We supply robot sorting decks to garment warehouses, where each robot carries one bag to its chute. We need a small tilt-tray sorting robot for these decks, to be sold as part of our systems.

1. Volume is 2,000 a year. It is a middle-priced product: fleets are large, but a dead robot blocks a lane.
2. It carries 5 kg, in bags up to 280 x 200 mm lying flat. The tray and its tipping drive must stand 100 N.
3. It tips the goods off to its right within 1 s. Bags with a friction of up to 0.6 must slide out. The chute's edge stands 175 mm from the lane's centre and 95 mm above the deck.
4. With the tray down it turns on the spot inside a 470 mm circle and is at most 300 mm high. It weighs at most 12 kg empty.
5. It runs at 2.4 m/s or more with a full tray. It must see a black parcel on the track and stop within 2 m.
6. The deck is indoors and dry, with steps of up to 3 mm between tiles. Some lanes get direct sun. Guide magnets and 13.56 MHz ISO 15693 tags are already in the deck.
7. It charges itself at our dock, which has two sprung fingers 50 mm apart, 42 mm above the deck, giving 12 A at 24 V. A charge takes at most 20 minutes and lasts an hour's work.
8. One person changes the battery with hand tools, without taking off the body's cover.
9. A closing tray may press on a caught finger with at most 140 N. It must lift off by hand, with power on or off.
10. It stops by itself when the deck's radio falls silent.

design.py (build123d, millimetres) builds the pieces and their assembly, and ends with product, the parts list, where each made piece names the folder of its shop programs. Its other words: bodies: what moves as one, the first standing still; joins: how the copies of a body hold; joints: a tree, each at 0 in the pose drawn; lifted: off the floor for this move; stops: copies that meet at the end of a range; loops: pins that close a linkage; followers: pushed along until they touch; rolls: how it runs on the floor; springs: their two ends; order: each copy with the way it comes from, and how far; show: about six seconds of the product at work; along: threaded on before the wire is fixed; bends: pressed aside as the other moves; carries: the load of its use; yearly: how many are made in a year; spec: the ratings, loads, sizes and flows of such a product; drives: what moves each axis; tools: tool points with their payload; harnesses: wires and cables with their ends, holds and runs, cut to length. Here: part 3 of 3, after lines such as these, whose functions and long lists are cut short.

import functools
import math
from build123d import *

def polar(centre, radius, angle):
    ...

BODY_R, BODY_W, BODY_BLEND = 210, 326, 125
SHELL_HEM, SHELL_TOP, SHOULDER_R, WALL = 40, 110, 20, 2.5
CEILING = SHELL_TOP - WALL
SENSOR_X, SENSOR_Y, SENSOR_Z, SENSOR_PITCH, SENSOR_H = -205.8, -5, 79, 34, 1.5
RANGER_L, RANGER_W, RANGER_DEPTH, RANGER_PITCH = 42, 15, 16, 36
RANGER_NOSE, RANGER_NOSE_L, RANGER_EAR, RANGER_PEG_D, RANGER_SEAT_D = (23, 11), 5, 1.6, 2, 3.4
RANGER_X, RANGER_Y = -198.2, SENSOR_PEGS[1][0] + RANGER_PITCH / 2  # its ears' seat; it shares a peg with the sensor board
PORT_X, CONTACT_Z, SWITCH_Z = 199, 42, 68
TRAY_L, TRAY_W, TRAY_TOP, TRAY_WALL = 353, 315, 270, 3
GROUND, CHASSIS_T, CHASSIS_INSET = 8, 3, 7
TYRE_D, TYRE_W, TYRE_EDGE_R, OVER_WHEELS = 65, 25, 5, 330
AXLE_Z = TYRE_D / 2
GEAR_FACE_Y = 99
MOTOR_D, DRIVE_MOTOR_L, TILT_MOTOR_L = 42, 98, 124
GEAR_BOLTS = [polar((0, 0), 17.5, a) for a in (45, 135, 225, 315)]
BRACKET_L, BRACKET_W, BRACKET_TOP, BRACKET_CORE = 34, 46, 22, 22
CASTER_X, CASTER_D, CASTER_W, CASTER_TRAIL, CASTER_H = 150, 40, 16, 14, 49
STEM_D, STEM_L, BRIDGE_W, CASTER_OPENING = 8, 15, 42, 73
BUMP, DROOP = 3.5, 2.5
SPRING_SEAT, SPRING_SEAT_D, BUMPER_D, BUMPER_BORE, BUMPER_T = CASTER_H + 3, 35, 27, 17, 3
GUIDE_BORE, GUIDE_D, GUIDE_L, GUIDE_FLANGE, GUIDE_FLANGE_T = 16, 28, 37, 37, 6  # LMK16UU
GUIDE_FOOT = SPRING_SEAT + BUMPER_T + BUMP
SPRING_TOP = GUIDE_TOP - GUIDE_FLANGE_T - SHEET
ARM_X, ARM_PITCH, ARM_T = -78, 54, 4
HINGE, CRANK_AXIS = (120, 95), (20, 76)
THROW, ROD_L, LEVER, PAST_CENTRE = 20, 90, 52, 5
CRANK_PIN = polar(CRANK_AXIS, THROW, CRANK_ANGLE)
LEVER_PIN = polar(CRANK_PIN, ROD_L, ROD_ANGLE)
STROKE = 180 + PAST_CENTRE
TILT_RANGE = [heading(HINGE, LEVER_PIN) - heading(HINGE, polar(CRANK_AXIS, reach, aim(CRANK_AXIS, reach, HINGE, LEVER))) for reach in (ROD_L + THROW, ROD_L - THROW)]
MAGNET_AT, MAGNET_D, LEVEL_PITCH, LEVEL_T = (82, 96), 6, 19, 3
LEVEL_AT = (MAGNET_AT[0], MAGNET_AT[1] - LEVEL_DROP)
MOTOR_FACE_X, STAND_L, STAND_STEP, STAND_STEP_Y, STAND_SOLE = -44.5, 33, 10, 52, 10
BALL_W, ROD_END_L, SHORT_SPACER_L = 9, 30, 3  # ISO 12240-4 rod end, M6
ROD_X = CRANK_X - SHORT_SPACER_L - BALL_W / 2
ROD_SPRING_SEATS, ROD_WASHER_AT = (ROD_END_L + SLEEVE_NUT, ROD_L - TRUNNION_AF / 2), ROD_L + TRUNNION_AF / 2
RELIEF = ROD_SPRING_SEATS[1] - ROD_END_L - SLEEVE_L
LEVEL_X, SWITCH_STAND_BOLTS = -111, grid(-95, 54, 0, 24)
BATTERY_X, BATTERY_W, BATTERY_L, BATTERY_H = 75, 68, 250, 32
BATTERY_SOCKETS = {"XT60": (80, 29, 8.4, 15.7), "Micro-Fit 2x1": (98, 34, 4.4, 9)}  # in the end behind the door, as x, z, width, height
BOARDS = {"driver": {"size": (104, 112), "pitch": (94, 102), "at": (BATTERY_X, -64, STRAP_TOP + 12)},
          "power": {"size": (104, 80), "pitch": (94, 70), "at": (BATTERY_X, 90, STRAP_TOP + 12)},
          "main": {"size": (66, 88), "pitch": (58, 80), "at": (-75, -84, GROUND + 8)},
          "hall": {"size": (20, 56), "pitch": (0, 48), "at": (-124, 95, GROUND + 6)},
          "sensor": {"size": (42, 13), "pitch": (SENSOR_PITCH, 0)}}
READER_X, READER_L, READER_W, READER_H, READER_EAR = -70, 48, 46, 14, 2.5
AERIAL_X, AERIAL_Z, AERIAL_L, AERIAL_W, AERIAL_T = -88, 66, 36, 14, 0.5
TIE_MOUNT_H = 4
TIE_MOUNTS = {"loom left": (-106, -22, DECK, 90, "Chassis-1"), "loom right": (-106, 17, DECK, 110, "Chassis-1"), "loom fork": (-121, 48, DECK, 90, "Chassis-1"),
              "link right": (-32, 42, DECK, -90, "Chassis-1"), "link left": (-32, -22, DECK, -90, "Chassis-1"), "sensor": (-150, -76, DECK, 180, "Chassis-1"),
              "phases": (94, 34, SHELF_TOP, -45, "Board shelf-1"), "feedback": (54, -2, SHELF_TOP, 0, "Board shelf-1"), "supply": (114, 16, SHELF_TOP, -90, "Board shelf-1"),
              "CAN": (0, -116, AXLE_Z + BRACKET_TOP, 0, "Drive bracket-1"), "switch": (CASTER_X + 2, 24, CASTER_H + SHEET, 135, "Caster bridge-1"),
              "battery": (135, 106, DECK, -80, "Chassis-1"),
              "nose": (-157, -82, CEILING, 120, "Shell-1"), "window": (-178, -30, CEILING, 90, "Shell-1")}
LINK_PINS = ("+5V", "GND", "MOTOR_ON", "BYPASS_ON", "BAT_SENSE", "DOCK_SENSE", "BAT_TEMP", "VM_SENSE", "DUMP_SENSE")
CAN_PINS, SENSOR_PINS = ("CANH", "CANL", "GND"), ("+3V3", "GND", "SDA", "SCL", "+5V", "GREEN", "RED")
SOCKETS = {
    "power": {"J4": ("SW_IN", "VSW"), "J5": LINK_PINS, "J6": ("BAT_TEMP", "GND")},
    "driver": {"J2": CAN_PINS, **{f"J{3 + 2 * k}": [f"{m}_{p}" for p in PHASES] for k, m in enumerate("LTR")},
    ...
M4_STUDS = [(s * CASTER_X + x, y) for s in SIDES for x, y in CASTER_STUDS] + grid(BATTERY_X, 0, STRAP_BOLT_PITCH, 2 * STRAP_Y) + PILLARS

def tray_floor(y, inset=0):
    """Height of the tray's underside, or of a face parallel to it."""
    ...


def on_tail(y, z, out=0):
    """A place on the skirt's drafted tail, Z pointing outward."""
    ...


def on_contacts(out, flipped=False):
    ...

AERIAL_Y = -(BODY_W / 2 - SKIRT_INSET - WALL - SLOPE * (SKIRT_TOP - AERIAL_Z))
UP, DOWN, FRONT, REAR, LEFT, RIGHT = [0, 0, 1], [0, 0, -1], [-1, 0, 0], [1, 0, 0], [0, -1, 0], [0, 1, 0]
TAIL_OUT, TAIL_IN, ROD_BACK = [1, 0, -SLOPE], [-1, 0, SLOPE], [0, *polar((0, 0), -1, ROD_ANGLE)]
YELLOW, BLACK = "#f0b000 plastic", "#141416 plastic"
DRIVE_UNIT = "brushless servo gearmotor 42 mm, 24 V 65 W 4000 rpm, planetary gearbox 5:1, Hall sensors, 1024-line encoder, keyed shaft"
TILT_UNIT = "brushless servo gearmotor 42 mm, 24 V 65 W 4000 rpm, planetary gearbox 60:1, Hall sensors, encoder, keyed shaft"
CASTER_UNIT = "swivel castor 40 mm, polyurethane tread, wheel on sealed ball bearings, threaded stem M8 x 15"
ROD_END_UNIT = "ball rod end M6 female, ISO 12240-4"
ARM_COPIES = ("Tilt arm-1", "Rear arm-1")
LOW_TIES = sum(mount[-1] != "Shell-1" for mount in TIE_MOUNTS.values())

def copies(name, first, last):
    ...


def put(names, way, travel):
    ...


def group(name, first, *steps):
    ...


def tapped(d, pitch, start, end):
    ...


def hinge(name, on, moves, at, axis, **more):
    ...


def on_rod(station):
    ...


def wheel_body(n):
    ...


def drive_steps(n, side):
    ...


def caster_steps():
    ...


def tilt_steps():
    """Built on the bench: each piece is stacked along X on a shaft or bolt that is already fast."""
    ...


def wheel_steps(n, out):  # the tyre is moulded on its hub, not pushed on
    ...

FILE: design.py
MADE = {
    "Tray": ("ABS", YELLOW), "Shell": ("ABS", YELLOW), "Skirt": ("ABS", BLACK), "Window": ("PC", "#0c0c10 plastic"),
    "Rest pad": ("rubber NBR", "black rubber"), "Slot seal": ("rubber EPDM", "black rubber"), "Sensor baffle": ("rubber EPDM", "black rubber"),
    "Contact block": ("PC-ABS V0", BLACK), "Charge contact": ("copper", "nickel"),
    "Carrier": ("aluminium 5052-H32", "black anodised"), "Saddle": ("aluminium 6061-T6", "black anodised"),
    "Tilt arm": ("structural steel S355", "blackened steel"), "Rear arm": ("structural steel S355", "blackened steel"),
    "Motor stand": ("aluminium 6061-T6", "aluminium"), "Switch stand": ("steel DC01", "zinc steel"),
    "Crank": ("structural steel S355", "blackened steel"), "Crank shaft": ("steel C45", "blackened steel"),
    "Hinge shaft": ("stainless steel 303", "stainless steel"), "Trunnion": ("stainless steel 303", "stainless steel"),
    "Short spacer": ("stainless steel 303", "stainless steel"), "Inner spacer": ("stainless steel 303", "stainless steel"),
    "Outer spacer": ("stainless steel 303", "stainless steel"),
    "Drive bracket": ("aluminium 6061-T6", "aluminium"), "Bearing cap": ("steel DC01", "blackened steel"),
    "Wheel shaft": ("steel C45", "blackened steel"), "Wheel flange": ("steel C45", "blackened steel"),
    "Hub": ("aluminium 6061-T6", "aluminium"), "Tyre": ("TPU", "#2a2a2e rubber"),
    "Chassis": ("aluminium 5052-H32", "black anodised"), "Caster bridge": ("steel DC01", "zinc steel"),
    "Front bridge": ("steel DC01", "zinc steel"), "Caster plunger": ("hardened shaft steel", "steel"),
    "Caster spring": ("spring steel", "blackened steel"), "Caster bumper": ("rubber NBR", "black rubber"),
    "Pillar": ("free-cutting steel 11SMnPb30", "zinc steel"), "Battery strap": ("steel DC01", "zinc steel"),
    "Battery foam": ("foam", "black foam"), "Board shelf": ("aluminium 5052-H32", "aluminium"),
    "Battery door": ("ABS", BLACK), "Motor rest": ("rubber EPDM", "black rubber"),
    "Short pillar": ("free-cutting steel 11SMnPb30", "zinc steel"), "Range baffle": ("foam", "black foam"),
    "Rod sleeve": ("free-cutting steel 11SMnPb30", "zinc steel"), "Rod spring": ("spring steel", "blackened steel"),
    **{f"{name.title()} board": ("FR4", "green") for name in BOARDS}}
STANDARD = {
    "Stud M5": "STUD M5x15", "Stud M4": "STUD M4x12", "Stud M3": "STUD M3x12", "Shelf stud": "STUD M4x10", "Level stud": "STUD M3x10",
    "Drive screw": "ISO10642 M4x10", "Door screw": "ISO10642 M4x10",
    "Hall standoff": "STANDOFF M3x6", "Skirt standoff": "STANDOFF M3x6", "Main standoff": "STANDOFF M3x8", "Shelf standoff": "STANDOFF M3x12",
    "Nut M5": "ISO7040 M5", "Nut M4": "ISO10511 M4", "Caster nut": "ISO7040 M8", "Shelf nut": "ISO10511 M4", "Reader nut": "ISO10511 M3",
    "Crank nut": "ISO7040 M6", "Rod washer": "ISO7089 M6", "Tray insert": "INSERT M4x6", "Door insert": "INSERT M4x6",
    "Shaft set screw": "ISO4026 M4x5", "Crank set screw": "ISO4026 M4x6", "Gearhead screw": "ISO7380 M4x40", "End screw": "ISO7380 M5x12",
    "Tilt motor screw": "ISO10642 M4x40", "Carrier screw": "ISO7380 M4x10", "Saddle screw": "ISO7380 M4x12",
    "Crank bolt": "ISO10642 M6x30", "Level nut": "ISO10511 M3", "Board screw": "ISO7380 M3x6",
    "Crank stop": "ISO2338 6x24", "Contact washer": "ISO7089 M4", "Rod": "ISO4762 M6x80", "Hinge clip": "DIN6799 8", "Caster clip": "DIN6799 12",
    "Crank bearing outer ring": "BEARING 6803", "Crank bearing inner ring": "BEARING 6803",
    "Bearing outer ring": "BEARING 6001", "Bearing inner ring": "BEARING 6001", "Level magnet": "MAGNET 6x3", "Main switch": "SWITCH rocker"}
FLANGED_SCREW = {"bought": "flanged button head screw ISO 7380-2 M3x6", "finish": "blackened steel", "material": "steel", "grams": 0.6,
                 "threads": [{"male": True, "d": 3, "pitch": 0.5, "from": [0, 0, 0], "to": [0, 0, -6]}]}
GEAR_THREADS = [tapped(4, 0.7, [x, y, 0], [x, y, -8]) for x, y in GEAR_BOLTS]
UNITS = {
    "Hub screw": {"bought": "ISO4762 M3x16", "finish": "blackened steel"},
    "Arm screw": {"bought": "ISO4762 M4x60", "finish": "zinc steel"},
    "Shell screw": FLANGED_SCREW, "Skirt screw": FLANGED_SCREW, "Ledge screw": FLANGED_SCREW,
    "Guide screw": {"bought": "socket cap screw ISO 4762 M4x6 with thread lock patch", "finish": "blackened steel", "material": "steel", "grams": 1.5,
                    "threads": [{"male": True, "d": 4, "pitch": 0.7, "from": [0, 0, 0], "to": [0, 0, -6]}]},
    "Contact screw": {"bought": "ISO10642 M4x20", "finish": "brass", "material": "brass"},
    "Contact nut": {"bought": "ISO4032 M4", "finish": "brass", "material": "brass"},
    "Spring pin": {"bought": "slotted spring pin ISO 8752 4x10", "finish": "blackened steel", "material": "spring steel", "grams": 0.6},
    "End washer": {"bought": "large washer ISO 7093 M5", "finish": "zinc steel", "material": "steel", "grams": 1.5},
    "Key": {"bought": "parallel key DIN 6885 A 4x4x10", "finish": "steel", "material": "steel", "grams": 1.2},
    "Caster washer": {"bought": "mudguard washer 8.4 x 35 x 3", "finish": "zinc steel", "material": "steel", "grams": 21},
    "Wave washer": {"bought": "wave washer for ball bearings 21 x 25.6, fitted 1 high", "finish": "blackened steel", "material": "spring steel", "grams": 0.4},
    "Sensor clip": {"bought": "push-on retaining clip for a 3 mm stud", "finish": "blackened steel", "material": "spring steel", "grams": 0.1},
    "Range clip": {"bought": "push-on retaining clip for a 2 mm stud", "finish": "blackened steel", "material": "spring steel", "grams": 0.1},
    "Range finder": {"bought": "time-of-flight range finder module 850 nm, 7 m on 10% black, 100 Hz, 5 V 0.7 W, serial 3.3 V", "finish": BLACK, "material": "PC", "grams": 5},
    "Caster guide": {"bought": "linear ball bearing LMK16UU 16 x 28 x 37, square flange, two seals", "finish": "steel", "material": "steel", "grams": 104},
    "Drive motor": {"bought": DRIVE_UNIT, "finish": "black paint", "material": "steel", "grams": 680, "threads": GEAR_THREADS},
    "Drive output": {"bought": DRIVE_UNIT, "finish": "steel", "material": "steel", "grams": 12},
    "Tilt motor": {"bought": TILT_UNIT, "finish": "black paint", "material": "steel", "grams": 880, "threads": GEAR_THREADS},
    "Tilt output": {"bought": TILT_UNIT, "finish": "steel", "material": "steel", "grams": 20},
    "Caster stem": {"bought": CASTER_UNIT, "finish": "zinc steel", "material": "steel", "grams": 15,
                    "threads": [{"male": True, "d": STEM_D, "pitch": 1.25, "from": [0, 0, CASTER_H], "to": [0, 0, CASTER_H + STEM_L]}]},
    "Caster fork": {"bought": CASTER_UNIT, "finish": "zinc steel", "material": "steel", "grams": 35},
    "Caster wheel": {"bought": CASTER_UNIT, "finish": BLACK, "material": "PA6", "grams": 22},
    "Rod end": {"bought": ROD_END_UNIT, "finish": "zinc steel", "material": "steel", "grams": 21,
                "threads": [tapped(6, 1, [ROD_END_L, 0, 0], [ROD_END_L - 14, 0, 0])]},
    "Rod ball": {"bought": ROD_END_UNIT, "finish": "steel", "material": "steel", "grams": 5},
    "Hinge bush": {"bought": "flanged polymer bush 10 x 12 x 5", "finish": "dark grey plastic", "material": "PA6", "grams": 0.5},
    "Battery": {"bought": "lithium-titanate battery pack in a hard case, ten cells, 24 V 3 Ah, with protection board, 25 A fuse, thermistor, two sockets and pull tab",
                "finish": "blue plastic", "material": "ABS", "grams": 1000},
    "Tag reader": {"bought": "RFID tag reader 13.56 MHz ISO 15693, ferrite-backed antenna for flush mounting in metal, sealed, 5 V 0.4 W, serial", "finish": BLACK, "material": "ABS", "grams": 45},
    "Level switch": {"bought": "Hall sensor, flange mount, 5 V, unipolar, on at 6 mT, off at 3 mT", "finish": BLACK, "material": "PA6", "grams": 3},
    "Aerial": {"bought": "self-adhesive film antenna 915 MHz with U.FL lead", "finish": BLACK, "material": "PET", "grams": 1},
    "Tie mount": {"bought": "self-adhesive cable tie mount 12.5 x 12.5", "finish": "white plastic", "material": "PA6", "grams": 0.4}}

# Supply: the battery gives 24 V through a 15 A fuse on the power board. It takes up to 12 A from the two tail contacts through an ideal diode and a buck-boost charger,
#   so a flat pack charges, and the contacts are dead off the dock.
#   VM, 24 V 9 A, 17 A for under a second: motor relay K1 charges the driver board through 10 ohm, which K2 bridges once VM reads high.
#     Dropped, K1 lays 2.2 ohm across VM, which brakes the wheels without power; a chopper does the same from 31.3 V down to 30.3, clear of the pack's 28.
#     The controller reads the resistor's voltage and drops both relays at 150 J; a 4 A slow fuse and a thermal fuse on its body back that up.
#     The driver's own 5 V 0.2 A feeds the encoders and its 3.3 V logic.
#   VSW, 24 V 0.2 A: 2 A fuse and main switch to both relay coils and the 5 V converter; off, it cuts and brakes the motors.
#   +5V, 0.6 A: power board to main board over the link; +3V3, 0.3 A: from the main board's regulator.
# Left, tilt and right motor: bridges at J3, J5, J7 of the driver board, Hall sensors and encoders at J4, J6, J8, each over its own leads.
#   Each feedback line has a pull-up, a filter and a Schmitt buffer. Two phase currents of each motor are measured.
#   If the crank is home and the level switch doesn't see the tray, the tray opens again.
# Main board: driver over CAN at J2, floor-magnet boards at J3 and J4, obstacle sensor and lamps at J5, level switch at J6, tag reader at J7, aerial at J8,
#   range finder at J9; it carries the sounder.
#   A loaded stop takes 1.4 m, or 1.5 with the sensors' delay. The range finder sees a black parcel on the track at 6 m through the pane.
#   The obstacle sensor covers the body's width from 0.4 m on, with 4 x 4 zones at 30 Hz, the lower two rows gated at the floor: a grey wall at 3 m
#   under hall lamps, at 0.8 m in sunlight. It measures that light, and the robot then slows to 1.7 m/s, from which it stops in 0.6 m.
BEFORE_SKIRT, BEFORE_SHELL = "Drive screw-12", "Skirt screw-8"
CORE_COLOURS = ("red", "black", "yellow", "green", "blue", "white", "orange", "violet", "grey")


def socket(board, ref, n=1, **more):
    return {"board": f"{board.title()} board-{n}", "ref": ref, **more}


def lead(unit, at, out, row):
    return {"on": unit, "by": "lead", "at": list(at), "out": out, "row": row}


def battery_plug(kind):
    x, z, *_ = BATTERY_SOCKETS[kind]
    return {"on": "Battery-1", "by": kind, "at": [x, BATTERY_L / 2, z], "out": RIGHT, "row": UP, "after": "Battery-1"}


def tie(name, bundle):
    x, y, z, angle, _ = TIE_MOUNTS[name]
    rise = (TIE_MOUNT_H + bundle / 2) * (-1 if z == CEILING else 1)
    return {"tie": f"Tie mount-{list(TIE_MOUNTS).index(name) + 1}", "at": [x, y, z + rise], "along": [*polar((0, 0), 1, angle), 0]}


def straight(start, end, nets, size="AWG26", amps=0.1, colours=CORE_COLOURS):
    """Wires from pin to like pin."""
    return [[net, f"{start}.{n}", f"{end}.{n}", f"{size} {colour}", amps] for n, (net, colour) in enumerate(zip(nets, colours), 1)]


def link(name, after, start, end, way, wires, cover=None, **holds):
    """A harness without branches, from end a to end b."""
    run = ["a", *way, "b"]
    return {"name": name, "after": after, "ends": {"a": start, "b": end}, "holds": holds,
            "runs": [{"via": run, "cover": cover} if cover else run], "wires": straight("a", "b", *wires)}


def motor_leads(name, unit, refs, phases, feedback, *ties):
    """Phases and feedback are each the lead's root, its way out and its way on."""
    row = REAR if unit.startswith("Tilt") else RIGHT
    holds = [{"t": hold} for hold in ties] or [{}, {}]
    return [link(f"{name} phases", BEFORE_SKIRT, lead(unit, *phases[:2], row), socket("driver", refs[0], keyed="by marker sleeve"), phases[2],
                 (SOCKETS["driver"][refs[0]], "AWG18 silicone", 3.2, CORE_COLOURS[2:]), "twisted", **holds[0]),
            link(f"{name} feedback", BEFORE_SKIRT, lead(unit, *feedback[:2], row), socket("driver", refs[1], keyed="by marker sleeve"), feedback[2],
                 (SOCKETS["driver"][refs[1]], "AWG28"), "grey braid", **holds[1])]


def hall_nets(ref):
    return [a if a == b else f"{a}>{b}" for a, b in zip(SOCKETS["main"][ref], SOCKETS["hall"]["J1"])]


def contact_ring(n, out):
    return {"on": f"Contact nut-{n}", "by": "ring M4", "at": list(on_contacts(-WALL - 4)[n - 1].position), "out": out, "row": TAIL_IN}


MOTOR_TOP, CAP_R, PHASE_Y, CAP_Y = AXLE_Z + MOTOR_D / 2, MOTOR_D / 2 - 2, 54, 9
CAP_X, CAP_Z = polar((0, AXLE_Z), CAP_R, 135)
HARNESSES = [
    # Both plugs lie just behind the door; pulled, they hang out of the hatch beside the pack's way
    {"name": "Battery lead", "after": BEFORE_SHELL,
     "ends": {"pack": battery_plug("XT60"), "board": socket("power", "J1"), "thermistor": battery_plug("Micro-Fit 2x1"), "sense": socket("power", "J6")},
     "holds": {"t": tie("battery", 7.6)},
     "runs": [["pack", 90, [100, 147, 29], "t"], ["thermistor", 70, [112, 141, 36], "t"], ["t", 100, [140, 84, 30], [160, 92, 54], "board"],
              ["t", 140, [134, 72, 40], [126, 44, 62], [100, 46, 82], "sense"]],
     "wires": straight("pack", "board", ("GND", "BAT+"), "AWG14 silicone", 12, ("black", "red"))
              + straight("thermistor", "sense", SOCKETS["power"]["J6"], "AWG26", 0.01, ("white", "black"))},
    link("Motor supply", BEFORE_SKIRT, socket("power", "J3"), socket("driver", "J1"), [130, [105, 80, 96], "t", 135, [118, -50, 90]],
         (("GND", "VM"), "AWG16 silicone", 9, ("black", "red")), t=tie("supply", 5)),
    link("Power link", BEFORE_SKIRT, socket("power", "J5"), socket("main", "J1"), [130, [0, 76, 78], [-30, 72, 45], "t1", 66, "t2", 65, [-38, -52, 38]],
         (LINK_PINS, "AWG26", 0.6), "braid", t1=tie("link right", 4.4), t2=tie("link left", 4.4)),
    link("CAN", BEFORE_SKIRT, socket("main", "J2"), socket("driver", "J2"), [70, "t", 65, [32, -113, 85]],
         (CAN_PINS, "AWG24", 0.05, ("yellow", "green", "black")), "twisted", t=tie("CAN", 3)),
    *motor_leads("Left motor", "Drive motor-1", ("J3", "J4"), ((0, -PHASE_Y, MOTOR_TOP), UP, [85, [15, -70, 95]]),
                 ((CAP_X, -CAP_Y, CAP_Z), [-1, 0, 1], [150, [-10, -30, 70], [45, -62, 90]])),
    *motor_leads("Right motor", "Drive motor-2", ("J7", "J8"), ((0, PHASE_Y, MOTOR_TOP), UP, [108, [20, 46, 64], [65, 42, 58], "t", 80, [98, -2, 93]]),
                 ((CAP_X, CAP_Y, CAP_Z), [-1, 0, 1], [85, [-16, 0, 58], "t", 105, [78, -4, 64], [86, -18, 84]]), tie("phases", 4.9), tie("feedback", 3.2)),
    *motor_leads("Tilt motor", "Tilt motor-1", ("J5", "J6"), ((20, *polar(CRANK_AXIS, MOTOR_D / 2, 150)), [0, *polar((0, 0), 1, 150)], [55, [38, -15, 96]]),
                 ((74, *polar(CRANK_AXIS, CAP_R, 150)), [0, *polar((0, 0), 1, 150)], [80, [66, -30, 96]])),
    link("Left floor sensor", BEFORE_SKIRT, socket("main", "J3", keyed="by marker sleeve"), socket("hall", "J1"), [50], (hall_nets("J3"), "AWG28")),
    {"name": "Front loom", "after": BEFORE_SKIRT,
     "ends": {"hall_in": socket("main", "J4", keyed="by marker sleeve"), "hall": socket("hall", "J1", 2), "level_in": socket("main", "J6"),
              "level": lead("Level switch-1", (LEVEL_X - LEVEL_T / 2, LEVEL_AT[0] - LEVEL_PITCH / 2 - 3.5, LEVEL_AT[1]), LEFT, UP)},
     "holds": {"t1": tie("loom left", 3.6), "t2": tie("loom right", 3.6), "t3": tie("loom fork", 3.6)},
     "runs": [["hall_in", 75, [-112, -55, 38], "t1"], ["level_in", 50, [-100, -42, 36], "t1"], {"via": ["t1", 40, "t2", 36, "t3"], "cover": "braid"},
              ["t3", 65, [-127, 80, 34], "hall"], ["t3", 100, [-120, 62, 40], [-116, 56, 80], "level"]],
     "wires": straight("hall_in", "hall", hall_nets("J4"), "AWG28") + straight("level_in", "level", SOCKETS["main"]["J6"], "AWG28")},
    link("Reader lead", BEFORE_SKIRT, lead("Tag reader-1", (READER_X + 5, -14, GROUND + READER_H), UP, REAR), socket("main", "J7"), [55], (SOCKETS["main"]["J7"],)),
    # The loop between the two ties lets the shell rise 110 mm and lie upturned ahead of the nose, where it is plugged in sight
    {"name": "Obstacle sensor", "after": BEFORE_SHELL,
     "ends": {"wide_in": socket("main", "J5"), "wide": socket("sensor", "J1"), "far_in": socket("main", "J9"),
              "far": {"on": "Range finder-1", "by": "JST GH 4", "at": [RANGER_X + RANGER_DEPTH - RANGER_NOSE_L, RANGER_Y - 8, SENSOR_Z], "out": REAR, "row": RIGHT}},
     "holds": {"t1": tie("sensor", 4), "t2": tie("nose", 4), "t3": tie("window", 4)},
     "runs": [["wide_in", 75, [-122, -62, 40], "t1"], ["far_in", 85, [-105, -88, 48], [-128, -78, 36], "t1"],
              {"via": ["t1", 200, [-170, -90, 26], [-135, -122, 45], [-120, -118, 82], "t2", 60, "t3"], "cover": "braid"},
              ["t3", 50, [-182, -8, 90], "wide"], ["t3", 70, [-177, 18, 94], "far"]],
     "wires": straight("wide_in", "wide", SENSOR_PINS, "AWG28") + straight("far_in", "far", SOCKETS["main"]["J9"], "AWG28", 0.2)},
    link("Main switch", BEFORE_SHELL, {"on": "Main switch-1", "by": "spade 4.8", "at": list(on_tail(0, SWITCH_Z, -11).position), "out": TAIL_IN, "row": RIGHT, "pitch": 7},
         socket("power", "J4"), [40, "t", 75, [115, 52, 86]], (SOCKETS["power"]["J4"], "AWG22", 0.2, ("red", "orange")), t=tie("switch", 2.8)),
    {"name": "Charge lead", "after": "Contact nut-2",
     "ends": {"minus": contact_ring(1, RIGHT), "plus": contact_ring(2, RIGHT), "plug": socket("power", "J2", after=BEFORE_SHELL)},
     "holds": {"fork": {"at": [183, 60, 52], "along": [-1, 1, 0.5]}},
     "runs": [["minus", 80, [189, 25, 54], "fork"], ["plus", 30, "fork"], ["fork", 55, "plug"]],
     "wires": [["GND", "minus.1", "plug.1", "AWG16 silicone black", 12], ["CHG+", "plus.1", "plug.2", "AWG16 silicone red", 12]]},
    {"name": "Aerial lead", "after": "@skirt",
     "ends": {"a": lead("Aerial-1", (AERIAL_X + AERIAL_L / 2 - 3, AERIAL_Y + AERIAL_T, AERIAL_Z), RIGHT, REAR), "b": socket("main", "J8", exit=LEFT)},
     "runs": [["a", 80, "b"]], "cables": [{"kind": "coax", "d": 1.13, "from": "a", "to": "b"}]}]

product = {
    "name": "Tilt-tray sorting robot",
    "yearly": 2000,
    "pieces": {**{name: {"folder": name.lower().replace(" ", "_"), "material": material, "finish": finish} for name, (material, finish) in MADE.items()},
               **{name: {"bought": size} for name, size in STANDARD.items()}, **UNITS},
    "bodies": {
        "frame": ["Chassis-1"],
        "left wheel": wheel_body(1),
        "right wheel": wheel_body(2),
        "crank": ["Tilt output-1", "Crank shaft-1", "Crank-1", "Crank set screw-1", "Short spacer-1", "Crank bolt-1", "Crank nut-1", "Rod ball-1",
                  *copies("Crank bearing inner ring", 1, 3)],
        "rod": ["Rod-1", "Rod end-1", "Rod sleeve-1", "Rod washer-1", "Rod spring-1"],
        "trunnion": ["Trunnion-1", *copies("Hinge clip", 3, 4)],
        "tray": ["Tray-1", "Carrier-1", "Saddle-1", "Level magnet-1", "Tilt arm-1", "Rear arm-1", *copies("Hinge bush", 1, 4), *copies("Tray insert", 1, 4),
                 *copies("Carrier screw", 1, 4), *copies("Saddle screw", 1, 4), *copies("Arm screw", 1, 2)],
        "plunger": ["Caster plunger-1", "Caster stem-1", "Caster washer-1", "Caster bumper-1", "Caster clip-1"],
        "front fork": ["Caster fork-1"], "front caster": ["Caster wheel-1"],
        "rear fork": ["Caster fork-2"], "rear caster": ["Caster wheel-2"]},
    # Screws in tapped metal are set with thread locker, which no join names
    "joins": [
        *[[c, "Chassis-1", "press"] for name, count in (("Stud M5", 2), ("Stud M4", len(M4_STUDS)), ("Stud M3", 2), ("Spring pin", 6),
                                                        ("Hall standoff", 4), ("Main standoff", 4), ("Skirt standoff", 8)) for c in copies(name, 1, count)],
        *[[f"Spring pin-{n}", f"Drive bracket-{(n + 1) // 2}", "press"] for n in range(1, 5)],
        *[[c, "Motor stand-1", "press"] for c in ("Hinge shaft-1", "Crank stop-1", *copies("Spring pin", 5, 6))],
        *[[f"Shelf stud-{n}", f"Battery strap-{2 - n % 2}", "press"] for n in range(1, 5)],
        *[[c, "Board shelf-1", "press"] for c in copies("Shelf standoff", 1, 8)],
        *[[c, "Switch stand-1", "press"] for c in copies("Level stud", 1, 2)],
        *[[c, "Window-1", "clamp"] for c in copies("Sensor clip", 1, 2) + copies("Range clip", 1, 2)],
        *[[c, arm, "press"] for c, arm in zip(copies("Hinge bush", 1, 4), 2 * ARM_COPIES)],
        *[[c, "Battery door-1", "press"] for c in copies("Door insert", 1, 2)],  # knurled and melted in
        *[[c, "Tray-1", "press"] for c in copies("Tray insert", 1, 4)],  # knurled and melted in
        *[[c, "Shell-1", "snap"] for c in copies("Rest pad", 1, 4)],
        *[[f"Tie mount-{n}", mount[-1], "glue"] for n, mount in enumerate(TIE_MOUNTS.values(), 1)],
        *[join for n in (1, 2) for join in ([f"Tyre-{n}", f"Hub-{n}", "overmould"],
                                            [f"Battery foam-{n}", f"Battery strap-{n}", "glue"], [f"Slot seal-{n}", "Shell-1", "glue"])],
        *[[f"Contact screw-{n}", f"Charge contact-{n}", "solder"] for n in (1, 2)],
        ["Caster bumper-1", "Caster washer-1", "glue"], ["Motor rest-1", "Board shelf-1", "glue"], ["Sensor baffle-1", "Window-1", "glue"],
        ["Range baffle-1", "Range finder-1", "glue"], ["Level magnet-1", "Tilt arm-1", "glue"],
        ["Window-1", "Shell-1", "glue"], ["Aerial-1", "Skirt-1", "glue"], ["Main switch-1", "Skirt-1", "snap"]],
    "joints": [
        hinge("left wheel", "frame", "left wheel", [0, -GEAR_FACE_Y - BRACKET_L + 10, AXLE_Z], LEFT),
        hinge("right wheel", "frame", "right wheel", [0, GEAR_FACE_Y + BRACKET_L - 10, AXLE_Z], LEFT),
        hinge("crank", "frame", "crank", [MOTOR_FACE_X - STAND_L / 2, *CRANK_AXIS], FRONT, range=[0, STROKE]),
        hinge("rod", "crank", "rod", [ROD_X, *CRANK_PIN], FRONT),  # a ball joint that works in one plane
        {"name": "relief", "type": "slide", "on": "rod", "moves": "trunnion", "at": on_rod(ROD_L), "axis": ROD_BACK, "range": [0, RELIEF]},
        hinge("tilt", "frame", "tray", [ARM_X, *HINGE], FRONT, range=TILT_RANGE),
        {"name": "caster travel", "type": "slide", "on": "frame", "moves": "plunger", "at": [-CASTER_X, 0, GUIDE_FOOT + GUIDE_L / 2], "axis": UP, "range": [-DROOP, BUMP],
         "lifted": True},  # it drops to its clip only over a dip, or with the robot off the deck
        hinge("front swivel", "plunger", "front fork", [-CASTER_X, 0, CASTER_H - 4], UP),
        hinge("rear swivel", "frame", "rear fork", [CASTER_X, 0, CASTER_H - 4], UP),
        hinge("front caster", "front fork", "front caster", [CASTER_TRAIL - CASTER_X, 0, CASTER_D / 2], LEFT),
        hinge("rear caster", "rear fork", "rear caster", [CASTER_TRAIL + CASTER_X, 0, CASTER_D / 2], LEFT)],
    "springs": [{"copy": "Caster spring-1", "from": ["plunger", [-CASTER_X, 0, SPRING_SEAT]], "to": ["frame", [-CASTER_X, 0, SPRING_TOP]]},
                {"copy": "Rod spring-1", "from": ["rod", on_rod(ROD_SPRING_SEATS[0])], "to": ["trunnion", on_rod(ROD_SPRING_SEATS[1])]}],
    "followers": [{"joint": "relief", "between": ["Trunnion-1", "Rod washer-1"], "toward": -1}],
    "loops": [{"between": ["trunnion", "tray"], "at": [ARM_X, *LEVER_PIN], "axis": FRONT}],
    "bends": [[f"Slot seal-{n}", arm] for n, arm in enumerate(ARM_COPIES, 1)],
    "stops": [{"joint": "tilt", "at": 0, "between": ["Tray-1", "Rest pad-1"]},
              {"joint": "crank", "at": 0, "between": ["Crank-1", "Crank stop-1"]},
              {"joint": "relief", "at": 0, "between": ["Trunnion-1", "Rod washer-1"]},
              {"joint": "relief", "at": RELIEF, "between": ["Trunnion-1", "Rod sleeve-1"]},
              {"joint": "caster travel", "at": BUMP, "between": ["Caster bumper-1", "Caster guide-1"]},
              {"joint": "caster travel", "at": -DROOP, "between": ["Caster clip-1", "Caster guide-1"]}],
    "rolls": {"along": FRONT, "wheels": [["left wheel", "Tyre-1"], ["right wheel", "Tyre-2"], ["front caster", "Caster wheel-1"], ["rear caster", "Caster wheel-2"]]},
    # Wheels: 0.155 N m x 5 x 0.95 at 800 rpm, or 2.7 m/s. Crank: 0.155 N m x 60 x 0.73 at 67 rpm, or 17.7 N m at the hinge in mid-stroke and 45 degrees in 0.46 s; the driver limits it to 10 N m
    "drives": [{"joint": "left wheel", "by": ["Drive motor-1", "Drive output-1"], "rated": 0.74, "peak": 2, "speed": 4800},
               {"joint": "right wheel", "by": ["Drive motor-2", "Drive output-2"], "rated": 0.74, "peak": 2, "speed": 4800},
               {"joint": "crank", "by": ["Tilt motor-1", "Tilt output-1"], "rated": 6.8, "peak": 10, "speed": 400}],
    "tools": [{"on": "Tray-1", "at": [0, 0, tray_floor(0, TRAY_WALL)], "payload_kg": 5}],
    "carries": [{"on": ["Tray-1"], "newtons": 100}],
    "harnesses": HARNESSES,
    "order": [
        {"put": ["Chassis-1"]},
        put(copies("Stud M5", 1, 2) + copies("Stud M4", 1, len(M4_STUDS)) + copies("Stud M3", 1, 2), DOWN, 20),
        put(copies("Hall standoff", 1, 4) + copies("Main standoff", 1, 4) + copies("Skirt standoff", 1, 8), DOWN, 12),
        *drive_steps(1, -1), *drive_steps(2, 1),
        *caster_steps(),
        put("Tag reader-1", UP, 20), put(copies("Reader nut", 1, 2), UP, 20),
        put(["Hall board-1", "Hall board-2", "Main board-1"], UP, 20), put(copies("Board screw", 1, 8), UP, 15),
        *[step for n in (1, 2) for step in (
            group(f"strap {n}", f"Battery strap-{n}", put([f"Shelf stud-{n}", f"Shelf stud-{n + 2}"], DOWN, 50), put(f"Battery foam-{n}", DOWN, 45)),
            put(f"@strap {n}", UP, 50))],
        put(copies("Nut M4", 9, 12), UP, 50),
        group("shelf", "Board shelf-1", put(copies("Shelf standoff", 1, 8), DOWN, 30), put("Motor rest-1", UP, 20)),
        put("@shelf", UP, 30), put(copies("Shelf nut", 1, 4), UP, 15),
        put(copies("Tie mount", 1, LOW_TIES), UP, 60),
        put(["Driver board-1", "Power board-1"], UP, 20), put(copies("Board screw", 9, 16), UP, 15),
        group("switch stand", "Switch stand-1", put(copies("Level stud", 1, 2), REAR, 15), put("Level switch-1", FRONT, 10), put(copies("Level nut", 1, 2), FRONT, 10)),
        put("@switch stand", UP, 30), put(copies("Nut M5", 1, 2), UP, 100),
        *tilt_steps(),
        put(copies("Pillar", 1, 7), UP, 15),
        *[group(f"contact {n}", f"Charge contact-{n}", put(f"Contact screw-{n}", TAIL_OUT, 25)) for n in (1, 2)],
        group("skirt", "Skirt-1", put("Contact block-1", TAIL_OUT, 15),
              put("@contact 1", TAIL_OUT, 25), put("@contact 2", TAIL_OUT, 25), put(copies("Contact washer", 1, 2), TAIL_IN, 15),
              put(copies("Contact nut", 1, 2), TAIL_IN, 15), put(copies("Contact nut", 3, 4), TAIL_IN, 10),
              put("Main switch-1", TAIL_OUT, 25), put("Aerial-1", RIGHT, 10), put("Short pillar-1", UP, 35), put("Ledge screw-1", DOWN, 45)),
        put("@skirt", UP, 120), put(copies("Skirt screw", 1, 8), UP, 80),
        *wheel_steps(1, LEFT), *wheel_steps(2, RIGHT),
        group("range finder", "Range finder-1", put("Range baffle-1", FRONT, 10)),
        group("window", "Window-1", put("Sensor baffle-1", REAR, 15), put("Sensor board-1", REAR, 20), put(copies("Sensor clip", 1, 2), REAR, 15),
              put("@range finder", REAR, 20), put(copies("Range clip", 1, 2), REAR, 15)),
        group("shell", "Shell-1", put("@window", REAR, 12), put([*copies("Slot seal", 1, 2), *copies("Tie mount", LOW_TIES + 1, len(TIE_MOUNTS))], DOWN, 70),
              put(copies("Rest pad", 1, 4), UP, 12)),
        put("@shell", UP, 90), put(copies("Shell screw", 1, 8), UP, 30),
        group("carrier", "Saddle-1", put("Carrier-1", UP, 15), put(copies("Saddle screw", 1, 4), UP, 15)),
        group("tray", "Tray-1", put(copies("Tray insert", 1, 4), DOWN, 20), put("@carrier", DOWN, 25), put(copies("Carrier screw", 1, 4), DOWN, 20)),
        put("@tray", UP, 30), put(copies("Arm screw", 1, 2), FRONT, 130),
        group("door", "Battery door-1", put(copies("Door insert", 1, 2), UP, 10)),
        put("Battery-1", RIGHT, 300), put("@door", RIGHT, 45), put(copies("Door screw", 1, 2), DOWN, 15)],
    "show": [{"move": {"roll": 500}, "seconds": 1.8}, {"move": {"crank": STROKE}, "seconds": 1.2},
             {"move": {"crank": 0}, "seconds": 1.2}, {"move": {"roll": 1000}, "seconds": 1.8}],
    "spec": {"size": [2 * BODY_R, OVER_WHEELS, TRAY_TOP], "grams": 10000, "volts": 24,
             "work": [{"drive": "crank", "by": "motor", "out": "tilt", "travel": 45, "newtons": 13000, "rated": 6800}]},
}
